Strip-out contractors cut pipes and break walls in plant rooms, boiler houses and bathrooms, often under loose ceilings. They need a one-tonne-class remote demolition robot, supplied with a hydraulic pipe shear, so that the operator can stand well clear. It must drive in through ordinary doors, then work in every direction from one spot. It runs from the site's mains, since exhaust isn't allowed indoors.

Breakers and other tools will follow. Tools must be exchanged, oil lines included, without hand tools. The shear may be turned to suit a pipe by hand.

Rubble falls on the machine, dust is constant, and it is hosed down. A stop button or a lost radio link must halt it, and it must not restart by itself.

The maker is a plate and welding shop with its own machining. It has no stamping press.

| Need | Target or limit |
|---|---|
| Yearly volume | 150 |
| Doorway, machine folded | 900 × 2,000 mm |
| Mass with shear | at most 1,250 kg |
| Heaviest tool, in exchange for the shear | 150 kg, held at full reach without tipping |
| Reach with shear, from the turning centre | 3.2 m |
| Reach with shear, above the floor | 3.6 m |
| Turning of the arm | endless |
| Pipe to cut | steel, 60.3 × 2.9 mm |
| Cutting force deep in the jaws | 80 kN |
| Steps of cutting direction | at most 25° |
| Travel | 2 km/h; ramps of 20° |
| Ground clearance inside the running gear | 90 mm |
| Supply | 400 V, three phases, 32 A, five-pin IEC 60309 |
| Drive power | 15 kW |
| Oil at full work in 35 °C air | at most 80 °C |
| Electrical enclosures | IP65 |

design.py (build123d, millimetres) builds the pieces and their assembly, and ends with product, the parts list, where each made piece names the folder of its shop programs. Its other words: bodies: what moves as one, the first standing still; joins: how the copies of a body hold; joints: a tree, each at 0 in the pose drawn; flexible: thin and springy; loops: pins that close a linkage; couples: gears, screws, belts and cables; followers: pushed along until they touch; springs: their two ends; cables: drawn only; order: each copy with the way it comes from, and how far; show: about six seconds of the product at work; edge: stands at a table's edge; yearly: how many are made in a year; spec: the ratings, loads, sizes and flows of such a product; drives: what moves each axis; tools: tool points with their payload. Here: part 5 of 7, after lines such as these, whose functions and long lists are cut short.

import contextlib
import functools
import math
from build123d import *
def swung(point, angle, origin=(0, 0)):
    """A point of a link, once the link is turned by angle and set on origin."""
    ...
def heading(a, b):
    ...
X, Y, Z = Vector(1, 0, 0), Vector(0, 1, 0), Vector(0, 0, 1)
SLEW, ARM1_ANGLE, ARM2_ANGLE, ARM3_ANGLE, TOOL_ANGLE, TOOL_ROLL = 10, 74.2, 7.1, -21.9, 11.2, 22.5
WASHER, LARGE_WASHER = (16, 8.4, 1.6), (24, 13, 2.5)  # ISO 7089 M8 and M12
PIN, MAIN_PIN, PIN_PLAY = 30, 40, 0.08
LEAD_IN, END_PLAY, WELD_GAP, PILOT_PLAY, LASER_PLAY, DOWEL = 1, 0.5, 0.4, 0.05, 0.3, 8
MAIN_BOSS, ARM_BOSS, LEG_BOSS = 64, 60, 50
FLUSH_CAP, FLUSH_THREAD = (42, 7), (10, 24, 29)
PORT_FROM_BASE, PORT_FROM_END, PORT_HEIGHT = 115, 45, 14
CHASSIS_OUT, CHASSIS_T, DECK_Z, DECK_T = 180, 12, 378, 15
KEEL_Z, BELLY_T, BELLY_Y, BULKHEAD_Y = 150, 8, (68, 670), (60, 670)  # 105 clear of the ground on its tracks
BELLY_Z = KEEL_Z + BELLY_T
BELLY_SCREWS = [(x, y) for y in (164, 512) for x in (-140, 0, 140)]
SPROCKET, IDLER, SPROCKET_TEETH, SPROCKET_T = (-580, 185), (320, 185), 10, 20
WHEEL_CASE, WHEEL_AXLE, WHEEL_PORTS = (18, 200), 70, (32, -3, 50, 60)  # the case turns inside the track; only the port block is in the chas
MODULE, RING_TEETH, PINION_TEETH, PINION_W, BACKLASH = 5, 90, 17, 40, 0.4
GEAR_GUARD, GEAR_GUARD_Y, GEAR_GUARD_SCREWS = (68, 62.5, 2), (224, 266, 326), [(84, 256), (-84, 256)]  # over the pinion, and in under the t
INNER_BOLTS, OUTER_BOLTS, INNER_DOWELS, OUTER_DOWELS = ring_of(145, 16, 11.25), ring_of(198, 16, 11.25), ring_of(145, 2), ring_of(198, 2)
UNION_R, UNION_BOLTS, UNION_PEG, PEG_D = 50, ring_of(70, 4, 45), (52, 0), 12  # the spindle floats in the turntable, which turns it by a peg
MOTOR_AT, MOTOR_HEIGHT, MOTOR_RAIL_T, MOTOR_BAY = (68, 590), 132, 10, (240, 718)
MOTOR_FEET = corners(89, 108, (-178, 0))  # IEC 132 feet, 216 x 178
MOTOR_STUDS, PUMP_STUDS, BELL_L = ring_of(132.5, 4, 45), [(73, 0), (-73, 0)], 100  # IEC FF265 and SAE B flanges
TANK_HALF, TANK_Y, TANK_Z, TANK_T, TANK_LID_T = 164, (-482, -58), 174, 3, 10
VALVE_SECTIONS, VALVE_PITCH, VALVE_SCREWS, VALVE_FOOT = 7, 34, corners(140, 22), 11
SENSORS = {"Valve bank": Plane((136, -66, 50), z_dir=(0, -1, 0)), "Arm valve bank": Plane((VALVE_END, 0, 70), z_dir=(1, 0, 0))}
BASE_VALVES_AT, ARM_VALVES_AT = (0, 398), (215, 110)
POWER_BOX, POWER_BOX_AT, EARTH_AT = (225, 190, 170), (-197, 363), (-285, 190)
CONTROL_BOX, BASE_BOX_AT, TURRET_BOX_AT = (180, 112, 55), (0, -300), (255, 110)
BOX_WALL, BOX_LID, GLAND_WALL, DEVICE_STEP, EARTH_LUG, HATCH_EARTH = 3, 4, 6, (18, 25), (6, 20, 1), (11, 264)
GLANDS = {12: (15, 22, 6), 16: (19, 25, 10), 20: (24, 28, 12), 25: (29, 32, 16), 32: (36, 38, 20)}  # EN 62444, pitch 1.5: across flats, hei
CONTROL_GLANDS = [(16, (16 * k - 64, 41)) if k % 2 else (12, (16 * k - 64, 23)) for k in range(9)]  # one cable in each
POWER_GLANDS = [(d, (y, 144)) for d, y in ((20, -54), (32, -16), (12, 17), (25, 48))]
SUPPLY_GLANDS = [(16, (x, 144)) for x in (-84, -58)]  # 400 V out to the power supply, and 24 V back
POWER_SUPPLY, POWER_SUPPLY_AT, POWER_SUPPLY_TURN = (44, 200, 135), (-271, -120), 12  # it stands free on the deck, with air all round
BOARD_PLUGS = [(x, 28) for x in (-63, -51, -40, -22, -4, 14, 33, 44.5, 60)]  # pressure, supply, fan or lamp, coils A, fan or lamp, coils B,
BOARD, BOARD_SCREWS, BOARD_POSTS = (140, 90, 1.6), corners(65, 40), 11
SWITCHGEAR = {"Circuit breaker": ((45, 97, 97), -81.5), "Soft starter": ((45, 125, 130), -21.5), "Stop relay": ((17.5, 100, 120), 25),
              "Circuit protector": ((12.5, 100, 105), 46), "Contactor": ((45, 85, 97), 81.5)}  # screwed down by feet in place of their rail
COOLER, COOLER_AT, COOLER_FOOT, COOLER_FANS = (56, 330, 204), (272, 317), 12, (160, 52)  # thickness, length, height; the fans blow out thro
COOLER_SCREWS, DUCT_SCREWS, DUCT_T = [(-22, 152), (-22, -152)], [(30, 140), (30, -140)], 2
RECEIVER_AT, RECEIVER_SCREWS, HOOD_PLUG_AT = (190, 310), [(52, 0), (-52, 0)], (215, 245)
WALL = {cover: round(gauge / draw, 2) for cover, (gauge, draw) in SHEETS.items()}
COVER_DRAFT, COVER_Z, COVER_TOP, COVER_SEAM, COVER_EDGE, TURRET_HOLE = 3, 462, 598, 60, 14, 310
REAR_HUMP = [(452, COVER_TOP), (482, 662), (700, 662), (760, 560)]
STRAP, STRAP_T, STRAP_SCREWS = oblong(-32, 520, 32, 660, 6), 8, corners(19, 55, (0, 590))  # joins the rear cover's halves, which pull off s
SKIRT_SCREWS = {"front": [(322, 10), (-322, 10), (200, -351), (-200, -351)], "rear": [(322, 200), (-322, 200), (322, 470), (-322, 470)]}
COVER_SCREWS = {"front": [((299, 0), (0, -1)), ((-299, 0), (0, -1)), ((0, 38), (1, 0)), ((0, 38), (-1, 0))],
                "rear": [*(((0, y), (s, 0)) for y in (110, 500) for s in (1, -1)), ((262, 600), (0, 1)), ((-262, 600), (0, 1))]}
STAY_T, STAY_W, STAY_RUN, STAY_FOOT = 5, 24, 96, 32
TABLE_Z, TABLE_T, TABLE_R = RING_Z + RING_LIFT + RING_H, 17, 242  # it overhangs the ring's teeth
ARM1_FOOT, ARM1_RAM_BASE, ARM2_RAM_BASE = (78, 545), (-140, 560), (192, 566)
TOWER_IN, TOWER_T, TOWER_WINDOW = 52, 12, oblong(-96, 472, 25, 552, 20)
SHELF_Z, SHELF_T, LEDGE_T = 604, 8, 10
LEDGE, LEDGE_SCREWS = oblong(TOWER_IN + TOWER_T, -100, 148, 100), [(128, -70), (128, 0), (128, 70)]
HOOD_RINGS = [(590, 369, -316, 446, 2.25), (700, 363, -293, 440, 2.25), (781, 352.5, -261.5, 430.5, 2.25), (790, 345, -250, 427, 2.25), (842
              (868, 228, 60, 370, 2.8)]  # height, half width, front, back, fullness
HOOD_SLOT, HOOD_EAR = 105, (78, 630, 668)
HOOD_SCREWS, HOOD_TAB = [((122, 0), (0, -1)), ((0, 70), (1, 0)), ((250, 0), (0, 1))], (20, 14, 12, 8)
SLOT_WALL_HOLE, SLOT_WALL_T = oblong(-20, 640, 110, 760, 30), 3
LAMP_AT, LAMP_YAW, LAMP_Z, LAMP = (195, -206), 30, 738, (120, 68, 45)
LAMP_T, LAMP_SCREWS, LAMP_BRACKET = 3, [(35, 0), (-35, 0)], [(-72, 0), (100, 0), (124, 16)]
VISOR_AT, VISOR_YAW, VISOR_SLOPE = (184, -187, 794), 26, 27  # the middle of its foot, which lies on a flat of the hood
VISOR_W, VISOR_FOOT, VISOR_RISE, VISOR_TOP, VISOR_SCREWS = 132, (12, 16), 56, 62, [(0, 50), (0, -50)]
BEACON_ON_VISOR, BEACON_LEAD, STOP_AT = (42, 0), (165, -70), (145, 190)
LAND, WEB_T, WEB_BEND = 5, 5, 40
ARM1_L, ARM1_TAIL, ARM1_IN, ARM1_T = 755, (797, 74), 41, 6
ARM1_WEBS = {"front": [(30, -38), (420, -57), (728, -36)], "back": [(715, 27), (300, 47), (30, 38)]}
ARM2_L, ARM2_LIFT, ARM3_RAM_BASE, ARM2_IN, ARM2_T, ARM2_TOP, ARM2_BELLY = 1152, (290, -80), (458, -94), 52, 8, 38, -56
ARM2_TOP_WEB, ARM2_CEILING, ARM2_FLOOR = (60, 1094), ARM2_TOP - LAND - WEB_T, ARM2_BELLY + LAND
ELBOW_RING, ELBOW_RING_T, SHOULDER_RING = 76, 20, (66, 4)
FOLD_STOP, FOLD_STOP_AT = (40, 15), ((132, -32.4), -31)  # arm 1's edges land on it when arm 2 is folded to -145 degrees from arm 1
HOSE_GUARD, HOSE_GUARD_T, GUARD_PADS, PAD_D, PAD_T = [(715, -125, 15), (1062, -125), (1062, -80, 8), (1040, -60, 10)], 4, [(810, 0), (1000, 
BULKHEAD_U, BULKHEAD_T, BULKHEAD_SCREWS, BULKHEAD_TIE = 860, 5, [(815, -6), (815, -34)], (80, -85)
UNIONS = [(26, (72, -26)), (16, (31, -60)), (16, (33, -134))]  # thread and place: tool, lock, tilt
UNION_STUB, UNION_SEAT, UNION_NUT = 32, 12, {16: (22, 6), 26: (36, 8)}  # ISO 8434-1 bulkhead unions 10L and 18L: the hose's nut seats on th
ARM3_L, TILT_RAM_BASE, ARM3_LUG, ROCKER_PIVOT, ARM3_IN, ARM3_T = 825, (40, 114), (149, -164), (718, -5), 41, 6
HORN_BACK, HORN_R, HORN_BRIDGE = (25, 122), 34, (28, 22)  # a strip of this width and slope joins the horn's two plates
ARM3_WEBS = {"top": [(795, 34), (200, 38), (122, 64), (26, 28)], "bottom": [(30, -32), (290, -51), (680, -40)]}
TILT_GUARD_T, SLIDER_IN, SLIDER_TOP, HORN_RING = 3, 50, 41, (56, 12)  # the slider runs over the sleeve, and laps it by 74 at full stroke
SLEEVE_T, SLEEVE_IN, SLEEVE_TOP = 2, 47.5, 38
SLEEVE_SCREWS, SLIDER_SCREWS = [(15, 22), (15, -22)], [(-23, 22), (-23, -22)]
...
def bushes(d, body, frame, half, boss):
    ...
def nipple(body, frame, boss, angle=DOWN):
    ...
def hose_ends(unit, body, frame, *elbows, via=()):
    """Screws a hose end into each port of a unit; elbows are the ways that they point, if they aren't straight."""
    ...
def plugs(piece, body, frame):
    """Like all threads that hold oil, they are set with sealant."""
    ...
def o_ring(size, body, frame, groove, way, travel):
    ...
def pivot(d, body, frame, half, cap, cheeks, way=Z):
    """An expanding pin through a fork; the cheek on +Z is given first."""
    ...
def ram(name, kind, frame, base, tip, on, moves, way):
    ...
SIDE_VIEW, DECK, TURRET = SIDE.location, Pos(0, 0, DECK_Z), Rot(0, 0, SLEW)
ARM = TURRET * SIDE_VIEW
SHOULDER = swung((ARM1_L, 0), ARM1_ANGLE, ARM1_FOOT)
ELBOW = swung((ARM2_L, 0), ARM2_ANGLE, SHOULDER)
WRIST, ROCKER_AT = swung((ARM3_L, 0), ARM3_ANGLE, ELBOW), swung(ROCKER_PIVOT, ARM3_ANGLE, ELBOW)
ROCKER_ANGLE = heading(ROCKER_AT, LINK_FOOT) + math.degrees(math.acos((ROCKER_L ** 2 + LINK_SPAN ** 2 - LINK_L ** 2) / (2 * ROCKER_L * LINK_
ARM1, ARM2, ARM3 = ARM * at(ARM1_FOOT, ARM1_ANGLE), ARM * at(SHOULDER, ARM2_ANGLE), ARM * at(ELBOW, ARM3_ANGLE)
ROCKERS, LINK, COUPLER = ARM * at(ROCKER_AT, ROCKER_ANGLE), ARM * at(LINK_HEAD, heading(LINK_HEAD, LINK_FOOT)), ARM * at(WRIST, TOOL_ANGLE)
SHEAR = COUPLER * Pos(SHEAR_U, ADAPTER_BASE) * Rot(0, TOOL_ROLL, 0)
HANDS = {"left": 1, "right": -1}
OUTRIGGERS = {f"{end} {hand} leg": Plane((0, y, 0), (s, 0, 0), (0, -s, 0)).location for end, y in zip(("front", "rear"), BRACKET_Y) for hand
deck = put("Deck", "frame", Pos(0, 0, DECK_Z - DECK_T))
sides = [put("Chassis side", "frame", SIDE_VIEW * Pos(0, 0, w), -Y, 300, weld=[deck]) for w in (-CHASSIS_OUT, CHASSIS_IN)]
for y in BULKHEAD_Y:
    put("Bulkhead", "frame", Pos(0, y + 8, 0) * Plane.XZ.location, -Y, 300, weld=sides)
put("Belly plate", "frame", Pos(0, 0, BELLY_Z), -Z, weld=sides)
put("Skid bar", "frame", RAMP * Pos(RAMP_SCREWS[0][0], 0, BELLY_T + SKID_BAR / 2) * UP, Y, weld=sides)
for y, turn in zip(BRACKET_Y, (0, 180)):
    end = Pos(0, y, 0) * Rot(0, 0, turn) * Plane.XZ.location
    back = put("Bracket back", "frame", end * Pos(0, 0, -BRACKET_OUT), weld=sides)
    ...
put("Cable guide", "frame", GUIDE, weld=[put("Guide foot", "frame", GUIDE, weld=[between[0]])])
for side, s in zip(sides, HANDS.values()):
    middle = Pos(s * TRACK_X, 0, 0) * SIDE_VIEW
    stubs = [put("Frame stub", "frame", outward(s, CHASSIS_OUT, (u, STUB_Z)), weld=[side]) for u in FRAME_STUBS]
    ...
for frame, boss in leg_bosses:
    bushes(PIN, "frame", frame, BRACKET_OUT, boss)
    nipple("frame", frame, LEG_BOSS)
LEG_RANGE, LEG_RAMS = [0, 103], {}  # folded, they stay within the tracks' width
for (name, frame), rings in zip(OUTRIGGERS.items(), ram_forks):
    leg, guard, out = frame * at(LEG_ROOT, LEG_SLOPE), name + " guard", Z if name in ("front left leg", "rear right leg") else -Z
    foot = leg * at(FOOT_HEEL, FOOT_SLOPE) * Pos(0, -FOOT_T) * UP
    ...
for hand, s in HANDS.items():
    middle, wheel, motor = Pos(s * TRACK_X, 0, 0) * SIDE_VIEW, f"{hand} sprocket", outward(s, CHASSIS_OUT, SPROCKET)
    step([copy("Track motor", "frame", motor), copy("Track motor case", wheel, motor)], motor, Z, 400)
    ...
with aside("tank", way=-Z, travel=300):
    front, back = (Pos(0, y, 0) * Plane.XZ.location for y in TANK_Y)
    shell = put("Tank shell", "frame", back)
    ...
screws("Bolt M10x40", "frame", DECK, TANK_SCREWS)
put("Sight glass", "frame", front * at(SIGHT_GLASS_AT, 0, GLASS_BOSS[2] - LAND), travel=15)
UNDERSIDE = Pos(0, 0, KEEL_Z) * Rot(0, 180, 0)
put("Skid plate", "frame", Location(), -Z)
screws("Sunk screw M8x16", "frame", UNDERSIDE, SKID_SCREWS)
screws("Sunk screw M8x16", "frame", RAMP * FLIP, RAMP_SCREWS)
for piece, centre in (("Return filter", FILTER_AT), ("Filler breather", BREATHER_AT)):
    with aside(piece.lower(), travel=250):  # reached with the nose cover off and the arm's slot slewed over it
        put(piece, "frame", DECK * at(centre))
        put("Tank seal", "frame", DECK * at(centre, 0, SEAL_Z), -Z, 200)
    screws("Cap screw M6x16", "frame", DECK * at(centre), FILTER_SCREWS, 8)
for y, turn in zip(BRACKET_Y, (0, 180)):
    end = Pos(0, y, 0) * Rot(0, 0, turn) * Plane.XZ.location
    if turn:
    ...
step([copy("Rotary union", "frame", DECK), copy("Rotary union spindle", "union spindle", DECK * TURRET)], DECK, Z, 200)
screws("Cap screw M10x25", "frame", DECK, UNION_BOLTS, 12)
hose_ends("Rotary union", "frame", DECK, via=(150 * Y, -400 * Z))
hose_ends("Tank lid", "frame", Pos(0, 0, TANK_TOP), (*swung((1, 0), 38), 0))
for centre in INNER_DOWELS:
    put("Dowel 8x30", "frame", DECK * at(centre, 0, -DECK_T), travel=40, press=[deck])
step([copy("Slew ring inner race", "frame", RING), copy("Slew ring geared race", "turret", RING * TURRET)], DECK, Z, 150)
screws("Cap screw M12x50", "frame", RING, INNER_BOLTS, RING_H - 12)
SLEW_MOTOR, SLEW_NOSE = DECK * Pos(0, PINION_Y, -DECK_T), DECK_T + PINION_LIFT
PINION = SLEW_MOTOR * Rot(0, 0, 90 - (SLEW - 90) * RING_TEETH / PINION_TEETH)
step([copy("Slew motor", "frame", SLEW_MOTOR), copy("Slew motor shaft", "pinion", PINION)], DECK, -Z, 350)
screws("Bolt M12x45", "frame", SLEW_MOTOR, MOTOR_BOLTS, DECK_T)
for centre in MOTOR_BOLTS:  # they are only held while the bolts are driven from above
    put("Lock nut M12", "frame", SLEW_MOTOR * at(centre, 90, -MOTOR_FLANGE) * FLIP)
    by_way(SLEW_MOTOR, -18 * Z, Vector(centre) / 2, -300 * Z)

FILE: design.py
put("Slew pinion", "pinion", PINION * Pos(0, 0, SLEW_NOSE))
put("Pin cap flush", "pinion", PINION * Pos(0, 0, SLEW_NOSE + PINION_W))
screws("Sunk screw M10x25", "pinion", PINION, z=SLEW_NOSE + PINION_W + FLUSH_CAP[1])
put("Gear guard", "frame", DECK)
screws("Cap screw M6x10", "frame", DECK, GEAR_GUARD_SCREWS, GEAR_GUARD[2])
hinge("slew", "frame", "turret", DECK)
hinge("slew pinion", "frame", "pinion", SLEW_MOTOR)
hinge("rotary union", "frame", "union spindle", DECK)
loop("turret", "union spindle", TURRET * Pos(0, 0, TABLE_Z + TABLE_T / 2), UNION_PEG, type="slot", along=towards(TURRET, X))

# ---------------------------------------------------------------- skirts, power unit, electrics
for end in COVER_SCREWS:
    put(f"Skirt {end}", "frame", Location(), travel=350)
    washered("Button screw M8x16", "frame", DECK, SKIRT_SCREWS[end], WALL["skirt"])
    for k, seat in enumerate(cover_seats(end), 1):
        with aside(f"{end} stay {k}", travel=150):
            stay = put("Cover stay", "frame", stay_place(seat))
            put("Weld nut", "frame", stay_place(seat) * at(STAY_HOLE, 180 + COVER_DRAFT) * Pos(STAY_T, 0) * ALONG.location, travel=10, weld=[stay])
        screws("Button screw M8x16", "frame", stay_place(seat) * UP, [(STAY_SCREW, 0)], STAY_T)
MOTOR = DECK * Pos(*MOTOR_AT, MOTOR_HEIGHT)
BELL = MOTOR * Plane.YZ.location
PUMP = BELL * Pos(0, 0, BELL_L)
with aside("power unit"):
    step([copy("Motor", "frame", MOTOR * Plane.XZ.location), copy("Motor rotor", "pump drive", MOTOR * Plane.XZ.location)], MOTOR, Z, 0)
    put("Coupling", "pump drive", BELL)
    put("Bell housing", "frame", BELL)
    screws("Cap screw M12x30", "frame", BELL, MOTOR_STUDS, 18)
    step([copy("Pump", "frame", PUMP), copy("Pump rotating group", "pump drive", PUMP)], BELL, Z, 100)
    screws("Cap screw M12x30", "frame", PUMP, PUMP_STUDS, 14)
    for s in (1, -1):  # tapped rails on the feet take the screws, which are driven from under the deck
        put("Motor rail", "frame", MOTOR * Pos(-178, 108 * s, 15 - MOTOR_HEIGHT), s * Y, 50)
screws("Cap screw M10x40", "frame", DECK * at(MOTOR_AT) * FLIP, MOTOR_FEET, DECK_T)
hose_ends("Pump", "frame", PUMP, -X, -Z, -Z)
BASE_VALVES = Pos(*BASE_VALVES_AT, BELLY_Z)
with aside("base valves", way=-Z, travel=200):
    put("Belly hatch", "frame", Pos(0, 0, KEEL_Z))
    put("Valve bank", "frame", BASE_VALVES)
    washered("Cap screw M8x20", "frame", BASE_VALVES, VALVE_SCREWS, VALVE_FOOT)
    put("Pressure sensor", "frame", BASE_VALVES * SENSORS["Valve bank"].location)
    hose_ends("Valve bank", "frame", BASE_VALVES)
screws("Sunk screw M8x16", "frame", UNDERSIDE, BELLY_SCREWS)
hinge("pump", "frame", "pump drive", BELL)
put("Oil cooler", "frame", DECK * at(COOLER_AT), travel=300)
screws("Cap screw M8x16", "frame", DECK * at(COOLER_AT), COOLER_SCREWS, 4)
put("Cooler duct", "frame", DECK * at(COOLER_AT), travel=250)
screws("Cap screw M6x10", "frame", DECK * at(COOLER_AT), DUCT_SCREWS, COOLER[2] + DUCT_T)


def enclosure(name, size, body, frame):
    with aside(f"{name.lower()} on the {body}", frame, Z, 300):
        put(name, body, frame)
        if size is CONTROL_BOX:
            put("Valve driver board", body, frame * Pos(0, 0, BOARD_POSTS))
            screws("Cap screw M3x8", body, frame, BOARD_SCREWS, BOARD_POSTS + BOARD[2])
            for d, centre in CONTROL_GLANDS:
                put(f"Gland M{d}", body, frame * Plane.XZ.location * at(centre, 0, -size[1] / 2) * FLIP, travel=50)
        else:
            for device, ((_, length, _), x) in SWITCHGEAR.items():
                put(device, body, frame * Pos(x, 0, BOARD_POSTS), travel=200)
                screws("Cap screw M4x12", body, frame * Pos(x, 0), device_screws(length), BOARD_POSTS + 4)
            for d, centre in POWER_GLANDS:
                put(f"Gland M{d}", body, frame * Plane.YZ.location * at(centre, 90, size[0] / 2), travel=50)
            for d, centre in SUPPLY_GLANDS:
                put(f"Gland M{d}", body, frame * Plane.XZ.location * at(centre, 0, size[1] / 2), travel=50)
    screws("Cap screw M6x10", body, frame, box_screws(size), BOX_WALL)
    put(name + " lid", body, frame * Pos(0, 0, size[2]))
    screws("Cap screw M4x12", body, frame, lid_screws(size), size[2] + BOX_LID)


POWER, BASE_BOX, TURRET_BOX = DECK * at(POWER_BOX_AT), DECK * at(BASE_BOX_AT, 180), TURRET * at(TURRET_BOX_AT, 90, SHELF_Z + SHELF_T)
enclosure("Power box", POWER_BOX, "frame", POWER)
enclosure("Control box", CONTROL_BOX, "frame", BASE_BOX)
SUPPLY_24V = DECK * at(POWER_SUPPLY_AT, POWER_SUPPLY_TURN)
put("Power supply", "frame", SUPPLY_24V, travel=250)
screws("Cap screw M6x16", "frame", SUPPLY_24V, device_screws(POWER_SUPPLY[1]), 5)
put("Earth lug", "frame", DECK * at(EARTH_AT))  # on a spot that is masked from paint
screws("Cap screw M6x10", "frame", DECK, [EARTH_AT], EARTH_LUG[2])

# ---------------------------------------------------------------- turret
with aside("turret"):
    table = put("Turntable", "turret", TURRET * Pos(0, 0, TABLE_Z))
    tower = [put("Tower cheek", "turret", ARM * Pos(0, 0, w), Y, weld=[table]) for w in (TOWER_IN, -TOWER_IN - TOWER_T)]
    for cheek, turn in zip(tower, (180, 0)):
        put("Ledge", "turret", TURRET * at((0, 0), turn, SHELF_Z - LEDGE_T), X, weld=[cheek])
        put("Tower wall", "turret", TURRET * Rot(0, 0, turn) * SIDE_VIEW, Y, 200, weld=[table, *tower])
for centre in OUTER_DOWELS:
    put("Dowel 8x30", "turret", TURRET * at(centre, 0, TABLE_Z - 15), travel=40, press=[table])
screws("Cap screw M12x40", "turret", TURRET, OUTER_BOLTS, TABLE_Z + TABLE_T)
hose_ends("Rotary union spindle", "union spindle", DECK * TURRET, via=(-100 * X, 300 * Z))

# ---------------------------------------------------------------- arm
ARM1_OUT, ARM2_OUT, ARM3_OUT, TOWER_OUT, ROCKER_OUT = ARM1_IN + ARM1_T, ARM2_IN + ARM2_T, ARM3_IN + ARM3_T, TOWER_IN + TOWER_T, ROCKER_IN + ROCKER_T
MAIN_HALF, NARROW_HALF, WIDE_HALF = ARM2_IN - END_PLAY, ROCKER_IN - END_PLAY, COUPLER_IN - COUPLER_RING[1] - END_PLAY
SIDES = {"rockers": []}


def box_arm(name, frame, inner, t, webs, bosses, lugs):
    """Webs and bosses between two side plates; gives the plates, right one first, and the bosses."""
    left = put(f"{name.capitalize()} side", name, frame * Pos(0, 0, -inner - t))
    between = [put(piece, name, frame * place, way, weld=[left]) for piece, place, way in webs]
    tubes = [put(piece, name, frame * at(centre, angle, -half), weld=[left]) for piece, centre, half, _, angle in bosses]
    for centre in lugs:
        put("Lug ring", name, frame * at(centre, 0, -inner), weld=[left])
    with aside(f"{name} right side", frame, Z, 150):
        right = put(f"{name.capitalize()} side", name, frame * Pos(0, 0, inner), weld=between + tubes)
        for centre in lugs:
            put("Lug ring", name, frame * at(centre, 0, inner) * FLIP, weld=[right])
    SIDES[name] = [right, left]
    return SIDES[name], tubes


with aside("arm 1", ARM1, X, 300):
    bosses = [("Main boss", (0, 0), MAIN_HALF, MAIN_PIN, -100), ("Main boss", (ARM1_L, 0), MAIN_HALF, MAIN_PIN, 0)]
    plates, tubes = box_arm("arm 1", ARM1, ARM1_IN, ARM1_T, [(f"Arm 1 {web} web", Location(), Z) for web in ARM1_WEBS], bosses, [ARM1_TAIL])
    for side, end in zip(plates, (Location(), FLIP)):
        put("Arm hoop", "arm 1", ARM1 * at(ARM1_HOOP, 90) * end * Pos(0, 0, ARM1_OUT), weld=[side])
    for tube, (_, centre, half, d, angle) in zip(tubes, bosses):
        bushes(d, "arm 1", ARM1 * at(centre), half, tube)
        nipple("arm 1", ARM1 * at(centre), MAIN_BOSS, angle)
pivot(MAIN_PIN, "turret", ARM * at(ARM1_FOOT), TOWER_OUT, "large", tower)
hinge("arm 1", "turret", "arm 1", ARM1, span=[-22, 73])
RAM1, _ = ram("arm 1", "Arm 1", ARM, ARM1_RAM_BASE, swung(ARM1_TAIL, ARM1_ANGLE, ARM1_FOOT), "turret", "arm 1", Y)
pivot(PIN, "turret", ARM * at(ARM1_RAM_BASE), TOWER_OUT, "medium", tower)
pivot(PIN, "arm 1", ARM1 * at(ARM1_TAIL), ARM1_OUT, "medium", SIDES["arm 1"])

RAM2, _ = ram("arm 2", "Arm 2", ARM, ARM2_RAM_BASE, swung(ARM2_LIFT, ARM2_ANGLE, SHOULDER), "turret", "arm 2", X)
pivot(PIN, "turret", ARM * at(ARM2_RAM_BASE), TOWER_OUT, "medium", tower)
with aside("arm 2", ARM2, X, 200):
    webs = [("Arm 2 top web", Pos(0, ARM2_CEILING) * UP, -Y), ("Arm 2 bottom web", Location(), -Y), ("Fold stop", at(*FOLD_STOP_AT) * UP, -Y)]
    plates, _ = box_arm("arm 2", ARM2, ARM2_IN, ARM2_T, webs, [], [ARM2_LIFT, ARM3_RAM_BASE])
    JOINS.append(["Arm 2 bottom web-1", "Arm 2 top web-1", "weld"])
    for side, end in zip(plates, (Location(), FLIP)):
        put("Elbow ring", "arm 2", ARM2 * Pos(ARM2_L, 0) * end * Pos(0, 0, ARM2_OUT), weld=[side])
        put("Shoulder ring", "arm 2", ARM2 * end * Pos(0, 0, ARM2_OUT), weld=[side])
        for kind, u in ELBOW_HOOPS.items():
            put(f"{kind} elbow hoop", "arm 2", ARM2 * at((u, 0), 90) * end * Pos(0, 0, ARM2_OUT), weld=[side])
    for centre in GUARD_PADS:
        put("Guard pad", "arm 2", ARM2 * UP * at(centre, 0, ARM2_TOP - LAND), weld=["Arm 2 top web-1"])
pivot(MAIN_PIN, "arm 2", ARM2, ARM2_OUT + SHOULDER_RING[1], "large", SIDES["arm 2"])
hinge("arm 2", "arm 1", "arm 2", ARM2, span=[-46, 31.5])  # with arm 1 as drawn; its cylinder stands on the turret, and with arm 1 moved it goes from -77 to 41
pivot(PIN, "arm 2", ARM2 * at(ARM2_LIFT), ARM2_OUT, "medium", SIDES["arm 2"])

with aside("arm 3", ARM3, X, 300):
    bosses = [("Main boss", (0, 0), MAIN_HALF, MAIN_PIN, 100), ("Narrow boss", ROCKER_PIVOT, NARROW_HALF, PIN, DOWN), ("Wide boss", (ARM3_L, 0), WIDE_HALF, PIN, DOWN)]
    webs = [(f"Arm 3 {web} web", Location(), Z) for web in ARM3_WEBS] + [("Horn bridge", at(HORN_BACK, HORN_BRIDGE[1]) * Pos(0, HORN_R - 3 - WEB_T) * UP, Z)]
    plates, tubes = box_arm("arm 3", ARM3, ARM3_IN, ARM3_T, webs, bosses, [ARM3_LUG])
    for side, end in zip(plates, (Location(), FLIP)):
        put("Horn ring", "arm 3", ARM3 * at(TILT_RAM_BASE) * end * Pos(0, 0, ARM3_OUT), weld=[side])
    for tube, (_, centre, half, d, angle) in zip(tubes, bosses):
        bushes(d, "arm 3", ARM3 * at(centre), half, tube)
        nipple("arm 3", ARM3 * at(centre), MAIN_BOSS if d == MAIN_PIN else ARM_BOSS, angle)
pivot(MAIN_PIN, "arm 2", ARM3, ARM2_OUT + ELBOW_RING_T, "large", ["Elbow ring-1", "Elbow ring-2"])
hinge("arm 3", "arm 2", "arm 3", ARM3, span=[-63, 53])  # the whole stroke of the longest cylinder that fits between its two pins
RAM3, _ = ram("arm 3", "Arm 3", ARM, swung(ARM3_RAM_BASE, ARM2_ANGLE, SHOULDER), swung(ARM3_LUG, ARM3_ANGLE, ELBOW), "arm 2", "arm 3", -Y)
pivot(PIN, "arm 2", ARM2 * at(ARM3_RAM_BASE), ARM2_OUT, "medium", SIDES["arm 2"])
pivot(PIN, "arm 3", ARM3 * at(ARM3_LUG), ARM3_OUT, "large", SIDES["arm 3"])

# ---------------------------------------------------------------- tilt linkage and coupler
RAM4, ROD4 = ram("tilt", "Tilt", ARM, swung(TILT_RAM_BASE, ARM3_ANGLE, ELBOW), swung(ROCKER_RAM, ROCKER_ANGLE, ROCKER_AT), "arm 3", "rockers", Y)
by_way(RAM4, Vector(50, 25), 300 * Y)
put("Tilt guard sleeve", "tilt barrel", RAM4, Y)
by_way(RAM4, 35 * X, 150 * Y)
screws("Button screw M8x16", "tilt barrel", RAM4 * UP, SLEEVE_SCREWS, SLEEVE_TOP + SLEEVE_T)
put("Slide pad", "tilt barrel", RAM4 * UP * Pos(0, 0, SLIDE_PAD_SEAT))
screws("Sunk screw M5x16", "tilt barrel", RAM4 * UP, SLIDE_PAD_SCREWS, SLIDE_PAD_SEAT + SLIDE_PAD_T - SLIDE_PAD_WEAR)
put("Tilt guard slider", "tilt rod", ROD4, Y)
screws("Button screw M8x16", "tilt rod", ROD4 * UP, SLIDER_SCREWS, SLIDER_TOP + TILT_GUARD_T)
pivot(PIN, "arm 3", ARM3 * at(TILT_RAM_BASE), ARM3_OUT + HORN_RING[1], "large", SIDES["arm 3"])
for (hand, s), end in zip(HANDS.items(), (FLIP, Location())):
    with aside(f"{hand} rocker", ROCKERS, -s * Z, 100):
        side = put("Rocker", "rockers", ROCKERS * Pos(0, 0, -ROCKER_OUT if s > 0 else ROCKER_IN))
        SIDES["rockers"].insert(0, side)
        put("Rocker ring", "rockers", ROCKERS * at(ROCKER_RAM) * end * Pos(0, 0, ROCKER_OUT), weld=[side])
        for kind, (centre, angle) in ROCKER_HOOPS.items():
            put(f"{kind} rocker hoop", "rockers", ROCKERS * at(centre, angle) * end * Pos(0, 0, ROCKER_OUT), weld=[side])
pivot(PIN, "rockers", ROCKERS, ROCKER_OUT, "large", SIDES["rockers"])
pivot(PIN, "rockers", ROCKERS * at(ROCKER_RAM), ROCKER_OUT + ROCKER_RING[1], "large", SIDES["rockers"])
hinge("rockers", "arm 3", "rockers", ROCKERS)
with aside("link", LINK, Y, 150):
    tube = put("Link tube", "link", LINK)
    tubes = [put("Narrow boss", "link", LINK * at((0, 0), DOWN, -NARROW_HALF), -Y, weld=[tube]), put("Wide boss", "link", LINK * at((LINK_L, 0), DOWN, -WIDE_HALF), Y, weld=[tube])]
    bushes(PIN, "link", LINK, NARROW_HALF, tubes[0])
    bushes(PIN, "link", LINK * Pos(LINK_L, 0), WIDE_HALF, tubes[1])
    for u in (0, LINK_L):
        nipple("link", LINK * Pos(u, 0), ARM_BOSS)
pivot(PIN, "rockers", LINK, ROCKER_OUT, "large", SIDES["rockers"])
hinge("link", "rockers", "link", LINK)

with aside("coupler", COUPLER, -Y, 200):
    left = put("Coupler side", "coupler", COUPLER * Pos(0, 0, -COUPLER_IN - COUPLER_T))
    between = [put("Coupler deck", "coupler", COUPLER * UP * Pos(0, 0, LOCK_TOP), -Y, 200, weld=[left]),
               put("Coupler jaw", "coupler", COUPLER * UP * Pos(0, 0, COUPLER_JAW[2]), -Y, 200, weld=[left])]
    between.append(put("Coupler brow", "coupler", COUPLER * Pos(COUPLER_BROW[0], 0) * ALONG.location, weld=[left, between[0]]))
    right = put("Coupler side", "coupler", COUPLER * Pos(0, 0, COUPLER_IN), weld=between)
    put("Coupler rail left", "coupler", COUPLER * Pos(0, 0, -COUPLER_IN - COUPLER_T - RAIL_T), -Z, weld=[left])
    put("Coupler rail right", "coupler", COUPLER * Pos(0, 0, COUPLER_IN + COUPLER_T), weld=[right])
    for centre in ((0, 0), LINK_EYE):
        for side, end in ((left, Location()), (right, FLIP)):
            put("Coupler ring", "coupler", COUPLER * at(centre) * end * Pos(0, 0, -COUPLER_IN), Y if side == left else -Y, weld=[side])
    LOCK = COUPLER * LOCK_FACE.location
    ROD, GLAND = LOCK * Pos(0, 0, CARRIER_FRONT - LOCK_BACK), LOCK * Pos(0, 0, CLIP_GROOVE[2])
    with aside("lock"):
        put("Lock block", "coupler", COUPLER)
        plugs("Lock block", "coupler", COUPLER)
        for centre in pair((TUBE_W, 0)):
            o_ring("20x2.5", "coupler", LOCK * at(centre), TUBE_GROOVE, -Z, 15)
        with aside("lock piston", LOCK, -Z, 45):
            put("Lock piston", "lock wedge", ROD)
            o_ring("27x2.5", "lock wedge", ROD, LOCK_PISTON_GROOVE, Z, 15)
        with aside("lock gland", LOCK, -Z, 115):
            put("Lock gland", "coupler", GLAND)
            o_ring("31x2.5", "coupler", GLAND, LOCK_GLAND_GROOVE, Z, 15)
            o_ring("20x2.5", "coupler", GLAND, LOCK_ROD_GROOVE, -Z, 15)
        put("Bore circlip", "coupler", GLAND * FLIP, travel=100)
        put("Release valve", "coupler", COUPLER * Plane(RELEASE_AT, Z, -X).location, travel=55)
        put("Lock switch", "coupler", COUPLER * Pos(LOCK_SWITCH_AT) * FLIP, travel=20)
        with aside("carrier", LOCK, -Z, 30):
            put("Coupling carrier", "lock wedge", COUPLER)
            plugs("Coupling carrier", "lock wedge", COUPLER)
            for w, _ in pair((TUBE_W, 0)):
                put("Oil tube", "lock wedge", ROD * Pos(w, 0), travel=20)
        screws("Sunk screw M10x60", "lock wedge", ROD * FLIP, z=CARRIER_FRONT - CARRIER_BACK)
        put("Lock wedge", "lock wedge", COUPLER, -X, 30)
        screws("Cap screw M8x35", "lock wedge", COUPLER * Plane((WEDGE_TIP + WEDGE_RECESS[1], 0, 0), Z, -X).location, WEDGE_SCREWS)
    by_way(COUPLER, -30 * X, -150 * Y)
    screws("Cap screw M10x25", "coupler", COUPLER * UP, LOCK_SCREWS, COUPLER_TOP)
    for d, u, w in LOCK_PORTS[1] + LOCK_PORTS[-1]:
        put(f"Hose nipple M{d}", "coupler", COUPLER * Pos(u, LOCK_TOP, w) * UP, travel=25)
    put("Wedge keeper", "coupler", COUPLER * UP * Pos(0, 0, KEEPER_TOP - KEEPER_T), -Z)  # it also spaces the sides while they are welded
    for s in HANDS.values():
        for centre in KEEPER_HOLES:
            screws("Bolt M10x25", "coupler", COUPLER * at(centre) * (FLIP if s > 0 else Location()), z=COUPLER_IN + COUPLER_T)
        put("Coupling socket", "lock wedge", COUPLER * Plane((CARRIER_BACK, PLUG_V, s * TUBE_W), Z, -X).location, travel=20)
for centre in ((0, 0), LINK_EYE):
    pivot(PIN, "coupler", COUPLER * at(centre), COUPLER_IN + COUPLER_T, "small", (right, left))
hinge("tilt", "arm 3", "coupler", COUPLER, span=[-50, 120])
loop("link", "coupler", COUPLER, LINK_EYE)
slide("coupler lock", "coupler", "lock wedge", COUPLER * Pos(LOCK_BACK, LOCK_V), [0, LOCK_STROKE])

# ---------------------------------------------------------------- hose plates
for hand, s in HANDS.items():
    side = ARM2 * Pos(0, 0, -s * ARM2_OUT)
    put(f"Hose plate {hand}", "arm 2", side, -s * Z)
    for centre in BULKHEAD_SCREWS:
        washered("Cap screw M8x16", "arm 2", side * at(centre) * (FLIP if s > 0 else Location()), z=BULKHEAD_T)
    for thread, (w, v) in UNIONS:
        union = side * Pos(BULKHEAD_U, v, -s * w) * ALONG.location
        put(f"Hose union M{thread}", "arm 2", union, travel=45)
        put(f"Union nut M{thread}", "arm 2", union * FLIP * Pos(0, 0, BULKHEAD_T), travel=35)
        put(f"Hose end M{thread}", "arm 2", union * FLIP * Pos(0, 0, UNION_STUB - UNION_SEAT), travel=30)
HOSE_GUARD_V = ARM2_TOP - LAND + PAD_T
put("Hose guard", "arm 2", ARM2 * Pos(0, HOSE_GUARD_V), Y)
washered("Cap screw M8x12", "arm 2", ARM2 * UP, GUARD_PADS, HOSE_GUARD_V + HOSE_GUARD_T)

# ---------------------------------------------------------------- shelves, lamps and hoods
def handed(seat, s):
    normal = Vector(s * seat.z_dir.X, seat.z_dir.Y, seat.z_dir.Z)
    return TURRET * Plane((s * seat.origin.X, seat.origin.Y, seat.origin.Z), Z.cross(normal), normal).location


ARM_VALVES, LAMPS = TURRET * at((-ARM_VALVES_AT[0], ARM_VALVES_AT[1]), 90, SHELF_Z + SHELF_T), {}
for hand, s in HANDS.items():
    beam = Vector(*swung((0, -1), s * LAMP_YAW))
    LAMPS[hand] = lamp = TURRET * Plane((s * LAMP_AT[0], LAMP_AT[1], LAMP_Z), Z.cross(beam), beam).location * Pos(0, 0, -LAMP[2])
    with aside(f"{hand} shelf"):
        shelf = put(f"Shelf {hand}", "turret", TURRET * (Pos(0, 0, SHELF_Z) if s > 0 else Pos(0, 0, SHELF_Z + SHELF_T) * Rot(0, 180, 0)))
        slot_wall = ARM * Pos(0, 0, -s * (HOOD_SLOT - 2.5) - SLOT_WALL_T / 2)
        put("Slot wall", "turret", slot_wall, Y, weld=[shelf])
        put(f"Lamp bracket {hand}", "turret", lamp, Y, weld=[shelf])
        for seat in hood_seats():
            put("Hood tab", "turret", handed(seat, s) * Pos(0, 0, -WALL["hood"] - TAB_SAG - HOOD_TAB[3]), Y, weld=[shelf])
        STEPS[-1].append({"put": [copy("Edge trim", "turret", slot_wall)], "in_place": "wound"})  # a strip, pushed on round the edge
        step([copy("Work lamp", "turret", lamp), copy("Work lamp lens", "turret", lamp)], lamp, Z, 100)
        screws("Cap screw M6x10", "turret", lamp * FLIP, LAMP_SCREWS, LAMP_T)
    by_way(TURRET, 70 * Z, 400 * s * X)
    screws("Bolt M10x20", "turret", TURRET * Rot(0, 0, 90 - 90 * s), LEDGE_SCREWS, SHELF_Z + SHELF_T)
with aside("arm valves"):
    put("Arm valve bank", "turret", ARM_VALVES)
    put("Pressure sensor", "turret", ARM_VALVES * SENSORS["Arm valve bank"].location)
    hose_ends("Arm valve bank", "turret", ARM_VALVES, *(-X.rotate(Axis.Y, -dip) for dip in (36, 30, 45)))
washered("Cap screw M8x20", "turret", ARM_VALVES, VALVE_SCREWS, VALVE_FOOT)
enclosure("Control box", CONTROL_BOX, "turret", TURRET_BOX)
RECEIVER, STOP = TURRET * Pos(*RECEIVER_AT, SHELF_Z + SHELF_T), TURRET * Pos(*STOP_AT, HOOD_RINGS[-1][0])
put("Radio receiver", "turret", RECEIVER, travel=300)
screws("Cap screw M6x10", "turret", RECEIVER, RECEIVER_SCREWS, 4)
HOOD_PLUG = TURRET * Pos(*HOOD_PLUG_AT, SHELF_Z + SHELF_T)
put("Hood socket", "turret", HOOD_PLUG, travel=20)
put("Hood plug", "turret", HOOD_PLUG * Pos(0, 0, 26), travel=20)
for hand, s in HANDS.items():
    with aside(f"{hand} hood"):
        put(f"Hood {hand}", "turret", TURRET)
        visor = TURRET * visor_place(s)
        foot = visor * VISOR_SOLE.location
        with aside(f"{hand} visor", foot, Z, 100):
            put(f"Visor {hand}", "turret", visor)
            if s > 0:
                BEACON = visor * Pos(BEACON_ON_VISOR[0], VISOR_RISE + LAMP_T, BEACON_ON_VISOR[1]) * UP * Rot(0, 0, -90 - VISOR_YAW)
                step([copy("Amber lamp", "turret", BEACON),
                      *(copy("Amber lamp lens", "turret", BEACON * Pos(0, 0, BEACON_HEIGHT) * Rot(0, turn, 0) * Pos(0, 0, BEACON_HALF)) for turn in (90, -90))], BEACON, Z, 50)
                put("Lock nut M8", "turret", BEACON * FLIP * Pos(0, 0, LAMP_T), travel=14)
        screws("Button screw M8x20", "turret", foot, VISOR_SCREWS, LAMP_T)
        for centre in VISOR_SCREWS:
            put("Washer M8", "turret", foot * at(centre) * FLIP * Pos(0, 0, WALL["hood"]), travel=20)
            put("Lock nut M8", "turret", foot * at(centre) * FLIP * Pos(0, 0, WALL["hood"] + WASHER[2]), travel=20)
        if s > 0:
            put("Grommet", "turret", TURRET * Pos(on_skin(hood_body(0), (*BEACON_LEAD, SHELF_Z), Z).origin - Z * WALL["hood"] / 2), travel=15,
                press=["Hood left-1"])  # it is squeezed in, and then held by its two lips
            put("Stop button", "turret", STOP)
            put("Stop button nut", "turret", STOP * FLIP * Pos(0, 0, WALL["hood"]), travel=40)
    by_way(TURRET, 40 * Z, 30 * s * X, 360 * Z)
    for seat in hood_seats():
        washered("Bolt M8x16", "turret", handed(seat, s))

# ---------------------------------------------------------------- body covers: they slide in under the finished turret
HUMP_Z = REAR_HUMP[1][1]
with aside("right rear cover", way=-X, travel=450):
    put("Rear cover right", "frame", Location())
    put("Cover strap", "frame", Pos(0, 0, HUMP_Z - WALL["rear"] - STRAP_T), -X)
    washered("Button screw M8x16", "frame", Location(), rear_features(-1)[2], HUMP_Z)
put("Rear cover left", "frame", Location(), X, 450)
washered("Button screw M8x16", "frame", Location(), rear_features(1)[2], HUMP_Z)
put("Nose cover", "frame", Location(), -Y, 600)
for end in COVER_SCREWS:
    for seat in cover_seats(end):
        washered("Bolt M8x20", "frame", seat.location)

# ---------------------------------------------------------------- shear on its adapter
TURNS, JAW_AT = (Location(), Rot(0, 180, 0)), Pos(0, JAW_PIVOT)
TOGGLE_TOP, TOGGLE_END = (CROSSHEAD_X, CROSSHEAD_Y), (JAW_TAIL[0], JAW_PIVOT + JAW_TAIL[1])

with aside("tool"):
    cheeks = [put("Adapter side", "coupler", COUPLER * Pos(0, 0, ADAPTER_IN))]
    bars = [put("Adapter bar", "coupler", COUPLER * at(centre), -Z) for centre in (REAR_BAR, FRONT_BAR)]
    cheeks.append(put("Adapter side", "coupler", COUPLER * Pos(0, 0, -ADAPTER_IN - ADAPTER_T), -Z))
    base = put("Adapter base", "coupler", COUPLER, -Y, weld=cheeks)
    put("Adapter lip", "coupler", COUPLER * Pos(ADAPTER_FRONT, 0) * ALONG.location, weld=[base, *cheeks])
    for centre, bar in zip((REAR_BAR, FRONT_BAR), bars):
        for cheek, end in zip(cheeks, (Location(), FLIP)):
            put("Adapter collar", "coupler", COUPLER * at(centre) * end * Pos(0, 0, ADAPTER_IN + ADAPTER_T), weld=[cheek, bar])
    SWIVEL, SPINE, INDEX = COUPLER * Pos(SHEAR_U, ADAPTER_BASE) * UP, SHEAR * UP, SHEAR * INDEX_AXIS.location
    with aside("swivel", SWIVEL, -Z, 100):
        put("Swivel housing", "coupler", SWIVEL)
        plugs("Swivel housing", "coupler", SWIVEL)
        with aside("swivel shaft", SPINE, -Z, 120):
            put("Swivel shaft", "shear", SPINE)
            put("Swivel washer", "shear", SPINE * Pos(0, 0, SHAFT_SHOULDER), travel=120)
            for groove in SHAFT_GROOVES[len(SWIVEL_SEALS) - 1::-1]:
                o_ring("55x2.5", "shear", SPINE, groove, Z, 100)
        put("Swivel washer", "shear", SPINE * Pos(0, 0, SWIVEL_RECESS[1]), travel=40)
        put("Swivel retainer", "shear", SPINE * Pos(0, 0, SHAFT_TOP), travel=40)
        screws("Sunk screw M10x35", "shear", SPINE, RETAINER_SCREWS, SHAFT_TOP + RETAINER[1])
    screws("Sunk screw M10x30", "coupler", SWIVEL, SWIVEL_BOLTS, ADAPTER_BASE_T)
    with aside("coupling block", COUPLER, -X, 150):
        put("Coupling block", "coupler", COUPLER)
        for w, _ in pair((TUBE_W, 0)):
            put("Coupling nipple", "coupler", COUPLER * Pos(PLUG_BLOCK[2], PLUG_V, w) * ALONG.location, travel=20)
        hose_ends("Coupling block", "coupler", COUPLER, X, X)
    by_way(COUPLER, 20 * Y, 120 * X, 150 * Y)
    screws("Sunk screw M10x25", "coupler", COUPLER * Pos(0, ADAPTER_BASE) * UP * FLIP, PLUG_BLOCK_SCREWS)
    hose_ends("Swivel housing", "coupler", SWIVEL, *(X.rotate(Axis.Z, 150 * s) for s in HANDS.values()))
    NECK = SPINE * Pos(0, 0, SHEAR_TOP)
    with aside("shear", SHEAR, -Y, 120):
        put("Shear barrel", "shear", SPINE)
        for seal in ("Rod seal", "Rod wiper"):
            put(seal, "shear", SPINE, -Z, 35)
        with aside("shear piston", SPINE, Z, 280):
            put("Shear piston", "shear piston", SPINE)
            put("Piston seal", "shear piston", SPINE, travel=25)
        put("Crosshead", "shear piston", SHEAR, -Y, 30)
        with aside("booster", SPINE, Z, 60):
            put("Booster housing", "shear", SPINE)
            plugs("Booster housing", "shear", SPINE)
            put("Intensifier", "shear", SPINE, -Z)
            put("Back-up ring", "shear", SPINE * Pos(0, 0, BOOSTER_SEAL[2]), -Z, 15)
            o_ring("58x2.5", "shear", SPINE, BOOSTER_SEAL, -Z, 15)
            hose_ends("Booster housing", "shear", SPINE)
        hose_ends("Shear barrel", "shear", SPINE, Z)
        put("Head flange", "shear", NECK)
        with aside("head plate", NECK, Z, 100):
            head = put("Head plate", "shear", NECK * Pos(0, 0, HEAD_FLANGE_T))
            put("Index post", "shear", SHEAR, Y, 30)
            screws("Sunk screw M12x35", "shear", NECK * Pos(0, 0, HEAD_FLANGE_T) * FLIP, POST_SCREWS)
        put("Dowel 8x50", "shear", NECK * at(HEAD_DOWEL, 0, -8), travel=60, press=[head])
        screws("Sunk screw M12x60", "shear", NECK, BOOSTER_BOLTS, HEAD_FLANGE_T + HEAD_PLATE_T)
        for k, centre in enumerate(TRANSFER_AT, 1):  # they enter the swivel's shaft as the head is bolted up
            way = SPINE * at(centre, 0, NECK_MIDDLE)
            with aside(f"transfer tube {k}", way, Z, 40):
                put("Transfer tube", "shear", way * Pos(0, 0, -TRANSFER[2] / 2))
                for end in (Location(), FLIP):
                    put("O-ring 9x1.5", "shear", way * end * Pos(0, 0, (TRANSFER[2] - TRANSFER_GROOVE[2]) / 2 - TRANSFER_GROOVE[1]), travel=15)
        for k, turn in enumerate(TURNS, 1):
            toggle, outer = SHEAR * turn * at(TOGGLE_TOP, heading(TOGGLE_TOP, TOGGLE_END)), JAW_T + 3 * JAW_PLAY
            ends = [toggle * at((u, 0), 90, outer + TOGGLE_T) * FLIP for u in (0, TOGGLE_L)]
            put("Jaw", f"jaw {k}", SHEAR * turn * JAW_AT * Pos(0, 0, JAW_PLAY))
            with aside(f"toggle {k}", toggle, Z, 100):
                link = put("Toggle", f"toggle {k}", toggle * Pos(0, 0, outer))
                for end in ends:
                    put("Toggle pin", f"toggle {k}", end, travel=20, press=[link])
            put("Inner toggle", f"toggle {k}", toggle * Pos(0, 0, -TOGGLE_T - JAW_PLAY), -Z)
            for end in ends:  # the nipples are reached from below when the jaws are shut
                put("Circlip", f"toggle {k}", end * Pos(0, 0, TOGGLE_STACK + JAW_PLAY), travel=20)
                put("Angle nipple", f"toggle {k}", end * at((0, 0), 45, TOGGLE_PIN_L), travel=20)
        for turn in TURNS:
            put("Thrust washer", "shear", SHEAR * turn * JAW_AT * Pos(0, 0, JAW_T + 2 * JAW_PLAY))
            put("Fork plate", "shear", SHEAR * turn * Pos(0, 0, FORK_IN))
            screws("Sunk screw M10x30", "shear", SHEAR * turn, FORK_BOLTS, FORK_IN + FORK_T)
        bolt = put("Jaw bolt", "shear", SHEAR * JAW_AT * FLIP * Pos(0, 0, JAW_GRIP / 2))
        put("Castle nut", "shear", SHEAR * JAW_AT * Pos(0, 0, JAW_GRIP / 2))
        put("Spring pin 5x36", "shear", SHEAR * JAW_AT * Pos(-NUT_PIN[1] / 2, 0, JAW_GRIP / 2 + NUT_PIN[2]) * ALONG.location, travel=45, press=[bolt])
        put("Grease nipple", "shear", SHEAR * JAW_AT * FLIP * Pos(0, 0, JAW_GRIP / 2 + 12), travel=20)
    step([copy("Washer M12", "shear", NECK * FLIP * at(centre)) for centre in HEAD_BOLTS], NECK, -Z, 15)
    screws("Cap screw M12x55", "shear", NECK * FLIP, HEAD_BOLTS, LARGE_WASHER[2])
    put("Index pin", "index pin", INDEX, travel=60)
    put("Index spring", "shear", INDEX * Pos(0, 0, INDEX_COLLAR[1]), travel=80)
    put("Index bush", "shear", INDEX, travel=70)
    put("Index knob", "index pin", INDEX, travel=30)
    for turn in TURNS:
        put("Shear cover", "shear", SHEAR * turn)
        for piece, centres in zip(("Flat screw M12x16", "Cap screw M5x16", "Slotted screw M10x16"), FACE_SCREWS.values()):
            screws(piece, "shear", SHEAR * turn, centres, SHELL_Z)
    for hand, turn in zip(("right", "left"), TURNS):
        half = SHEAR * turn
        screws("Cap screw M5x20", "shear", half, SEAM_SCREWS, SEAM_RECESS[1])
        with aside(f"{hand} head cover", half, Z, 150):
            cover = put(f"Head cover {hand}", "shear", half)
            put("Head lid", "shear", half * Pos(0, HEAD_Y[1] + SKIN_T) * Plane.XZ.location, -Z, weld=[cover])
        screws("Cap screw M6x10", "shear", half, pair((HEAD_SCREW_X, NECK_MIDDLE)), HEAD[1])
by_way(COUPLER, Vector(swung((59, 0), MOUTH)), -150 * Y, aside={name: [LOCK_STROKE * v for v in towards(COUPLER, X)] for name in BODIES["lock wedge"]})
hinge("roll", "coupler", "shear", SHEAR, span=[-180, 180], axis=Y, after={"index pin": INDEX_STROKE}, holds_by=["Index pin-1", "Swivel housing-1"])
slide("index pin", "shear", "index pin", INDEX * Pos(0, 0, INDEX_SEAT), [0, INDEX_STROKE], Z)
slide("shear cylinder", "shear", "shear piston", SHEAR * Pos(0, BARREL_PORT[1]), [0, SHEAR_STROKE], -Y, after={"roll": 0})  # it is worked with the swivel indexed
for k, turn in enumerate(TURNS, 1):
    hinge("jaws" if k == 1 else "second jaw", "shear", f"jaw {k}", SHEAR * turn * JAW_AT, axis=-Z)  # the piston's two stops end the jaws' travel
    hinge(f"toggle {k}", "shear piston", f"toggle {k}", SHEAR * turn, TOGGLE_TOP)
    loop(f"toggle {k}", f"jaw {k}", SHEAR * turn, TOGGLE_END)


# ================================================================ hoses and wires
def on(body, frame=Location()):
    return lambda *points: [(body, (frame * Pos(*p)).position) for p in points]


def run(d, points, finish="black rubber"):
    spots = [p for _, p in points]
    chords = [(b - a) / (b - a).length ** 1.5 for a, b in zip(spots, spots[1:])]  # the longer run takes more of each bend
    ways = [(a + b).normalized() for a, b in zip(chords[:1] + chords, chords + chords[-1:])]
    CABLES.append({"d": d, "finish": finish, "through": [[body, [round(v, 1) for v in p], [round(v, 3) for v in way]] for (body, p), way in zip(points, ways)]})


def port(k, i):
    return (k - VALVE_SECTIONS // 2) * VALVE_PITCH, 16 * i, 110


def board_lead(box, k):
    """From a plug on the board out through gland k."""
    (d, (x, z)), (u, v), wall = CONTROL_GLANDS[k], BOARD_PLUGS[k], CONTROL_BOX[1] / 2
    return box((u, v, BOARD_POSTS + BOARD[2]), (x, wall - 14, z - 2), (x, wall - 8, z), (x, wall, z), (x, wall + GLANDS[d][1], z), (x, wall + GLANDS[d][1] + 3, z))


CABLES, SUCTION, SLEEVE_D, WIRE, LOOM, MAINS = [], STUB_D + 8, 44, 6, 10, 20
base, top, arm1, arm2, arm3 = on("frame"), on("turret", TURRET), on("arm 1", ARM1), on("arm 2", ARM2), on("arm 3", ARM3)
rockers, coupler, base_valves, arm_valves = on("rockers", ROCKERS), on("coupler", COUPLER), on("frame", BASE_VALVES), on("turret", ARM_VALVES)
power, base_box, turret_box = on("frame", POWER), on("frame", BASE_BOX), on("turret", TURRET_BOX)

# tank, pump, base valves, cooler, filter, tank
run(SUCTION, base((TANK_SUCTION[0], TANK_Y[1] + 35, TANK_SUCTION[1]), (108, 50, 214), (126, 180, 290), (132, 258, 372), (165, 350, 450), (190, 445, 478), (232, 534, 490)))
run(MAIN_HOSE, TAILS["Valve bank", 0] + base((130, 359, 420), (116, 409, 499), (147, 476, 531)) + TAILS["Pump", 1][::-1])
run(THIN_HOSE, TAILS["Valve bank", 1] + base((122, 398, 390), (92, 420, 500), (141, 461, 560), (189, 501, 570), (221, 539, 590)) + TAILS["Pump", 2][::-1])
run(RETURN_HOSE, TAILS["Valve bank", 2] + base((157, 446, 414), (272, 464, 420)))
run(RETURN_HOSE, base((296, 152, 500), (294, 70, 490), (282, -70, 445), (235, -205, 424), (153, -276, 420)))
# the pump's case drain: 4 l/min lose 0.02 bar on the way to the tank
run(MAIN_HOSE, TAILS["Pump", 0] + base((202, 438, 572), (200, 330, 500), (208, 220, 412), (245, 120, 402), (266, 0, 402), (250, -100, 398)) + TAILS["Tank lid", 0][::-1])
# pressure, load signal and return through the rotary union to the arm's valves
for k, (d, below, above) in enumerate(zip(SUPPLY, ((-118, 185, 258), (-112, 180, 292), (-124, 181, 211)),
                                          (((-140, 80, 516), (-135, 142, 575)), ((-125, 96, 546), (-143, 152, 627)), ((-129, 130, 521),)))):
    run(d, TAILS["Valve bank", 3 + k] + base(below) + TAILS["Rotary union", k][::-1])
    run(d, TAILS["Rotary union spindle", k] + top(*above) + TAILS["Arm valve bank", k][::-1])
# slew motor, track motors and legs
SLEW_WAYS = {1: [(-16, 388, 318), (-48, 327, 328), (-88, 265, 285), (-68, 216, 266)], -1: [(-16, 360, 296), (-52, 320, 303), (-88, 266, 250), (-68, 217, 233)]}
FRONT_WAYS = {(1, 1): [(44, 385, 325), (88, 280, 325)], (1, -1): [(45, 358, 304), (88, 280, 301)], (-1, 1): [(-14, 400, 335), (36, 345, 342), (70, 275, 325)],
              (-1, -1): [(-15, 370, 312), (33, 335, 322), (70, 270, 302)]}
for i in (1, -1):
    run(HOSE, base_valves(port(3, i)) + base(*SLEW_WAYS[i], (-35, 198, 245 + 15 * i)))
    for hand, s in HANDS.items():
        y, z, x = 16 * i - SPROCKET[0], TANK_DUCT[1] + 8 * i, TANK_DUCT[0] + 8 * s
        run(HOSE, base_valves(port(3 + 3 * s, -i)) + base((s * 103, 430 - 11 * i, 313 + 13 * i), (s * 116, 502, 322 + 10 * i), (s * 140, y - 14, 285 + 6 * i),
                                                          (s * 142, y, SPROCKET[1] + WHEEL_PORTS[2])))
        ways = {"front": base_valves(port(3 + s, i)) + base(*FRONT_WAYS[s, i], (x, 60, z + 4), (x, TANK_Y[1], z), (x, TANK_Y[0] + 30, z), (x, TANK_Y[0], z),
                                                            *([(x + 8, -528, z)] if s > 0 else [(x - 14, -530, z), (0, -560 + 7 * i, z)])),
                "rear": base_valves(port(3 + 2 * s, -i)) + base((s * 68, 424 - 14 * i, z + 20), (s * 74, 521, z + 22), (s * 105, 674, z), (s * 125, 786, z))}
        for end, way in ways.items():
            leg = f"{end} {hand} leg"
            run(THIN_HOSE, way + on("frame", OUTRIGGERS[leg])((169, 280, 7 * i), (207, 273, 7 * i)) + on(f"{leg} barrel", LEG_RAMS[leg])((10, -52, 7 * i), (PORT_FROM_BASE - 25, -43, 7 * i)))


def in_sleeve(s, a=0, b=0):
    """The way up arm 1 and along arm 2, and on from the elbow to the coupler; a and b set a hose off its middle."""
    w = lambda out: -s * (out + b)
    return (arm1((230, a, w(72)), (ARM1_HOOP[0], ARM1_HOOP[1] + a, w(68)), (520, a - 2, w(72))) + arm2((80 - 0.6 * a, -112 + 0.8 * a, w(84)), (320, a - 54, w(98)), (600, a - 38, w(98))),
            arm2((1010, a - 22, w(98)), (ELBOW_HOOPS["Rear"], a - 24, w(98)), (ELBOW_HOOPS["Front"], a - 30, w(100)), (ARM2_L, a - 36, w(110)))
            + arm3((110, a - 26, w(116)), (220, a - 16, w(108)), (350, a + 22, w(100)), (492, a + 80, w(95)), (630, a + 122, w(90)))
            + rockers((120 + a, 88 + a / 2, w(90)), (146 + a, 14 + a / 2, w(90)), (165 + a, -50, w(84))) + coupler((84 + a, -28, w(58)), (84 + a, -84, w(40))))


def right_bight(lane):
    """Slack under the hood, which pays out through the slot wall as the arm straightens"""
    return top((-215 + 18 * lane, 15 + 16 * lane, 820), (-250 + 10 * lane, -55 + 16 * lane, 760), (-190, -35, 665 + 10 * lane), (-80, -50 - 8 * lane, 690 + 10 * lane))


def left_bight(lane):
    """The same slack for the lines on the left"""
    return top(*((x + 20 * lane, y, z) for x, y, z in ((140, 165, 755), (160, 110, 780), (155, 45, 750))), (125 + 16 * lane, -10 - 10 * lane, 700), (78, -80, 695))


def up_the_slot(k, i, s):
    """From a port of the arm's valves into the slot on side s; hoses for the left side cross under the arm."""
    y, e = ARM_VALVES_AT[1] + port(k, i)[0], 8 * i - 20
    start = arm_valves(port(k, i))
    if k < 2:  # its cylinder stands on the turret
        return start + top((-200 - 12 * i, y - 8, 765), (-150, 0.5 * y - 10, 760 + e), (-103, -25 + e, 715), (-76, -75 + e, 700))
    if s < 0:
        return start + top((-ARM_VALVES_AT[0] - port(k, i)[1], y - 20, 775)) + right_bight(k - 3 - (i > 0))
    return start + top((-195 - 12 * i, y, 765), (-142, 0.5 * y + 65, 730)) + under_the_arm(k - 3) + left_bight(k - 4)


LANES = [((50, 47, 540), (105, 79, 560), (128, 112, 594)), ((50, 64, 539), (112, 94, 555), (143, 120, 598)), ((51, 75, 527), (107, 109, 556), (118, 121, 604)),
         ((49, 55, 529), (125, 77, 546), (154, 124, 589)), ((52, 69, 516), (110, 115, 542), (115, 142, 604)), ((51, 85, 522), (100, 121, 547), (113, 157, 606)),
         ((50, 36, 545), (118, 69, 563), (151, 135, 597))]

def under_the_arm(lane):
    """From the right shelf to the left one, through the tower's windows and over the union's hose ends."""
    return top(*((s * x, y, z) for s in (-1, 1) for x, y, z in LANES[lane][::s]))


# arm cylinders
for i in (1, -1):
    run(HOSE, arm_valves(port(0, i)) + top((-195 - 12 * i, 5, 760), (-140, 0, 730 + 8 * i), (-103, 4, 715 + 8 * i), (-74, 44 - 8 * i, 745), (-72, 100, 805 + 8 * i),
                                           (-78, 175 + 6 * i, 800 + 6 * i))
        + on("arm 1 barrel", RAM1)((PORT_FROM_BASE + 16 + 12 * i, 100, 80), (PORT_FROM_BASE + 3 + 12 * i, 60, 52), (PORT_FROM_BASE + 12 * i, 50, 14)))
    run(HOSE, up_the_slot(1, i, -1) + top((-86, -158, 738 + 8 * i))
        + on("arm 2 barrel", RAM2)((PORT_FROM_BASE + 68 + 8 * i, 45, 86), (PORT_FROM_BASE + 24 + 12 * i, 6, 80), (PORT_FROM_BASE + 12 * i, 0, 52)))
    run(HOSE, up_the_slot(2, i, -1) + in_sleeve(-1, 8 * i, -10)[0][:5] + on("arm 3 barrel", RAM3)((30, 35 + 7 * i, 92), (PORT_FROM_BASE - 15 + 12 * i, 8, 82), (PORT_FROM_BASE + 12 * i, 0, 52)))
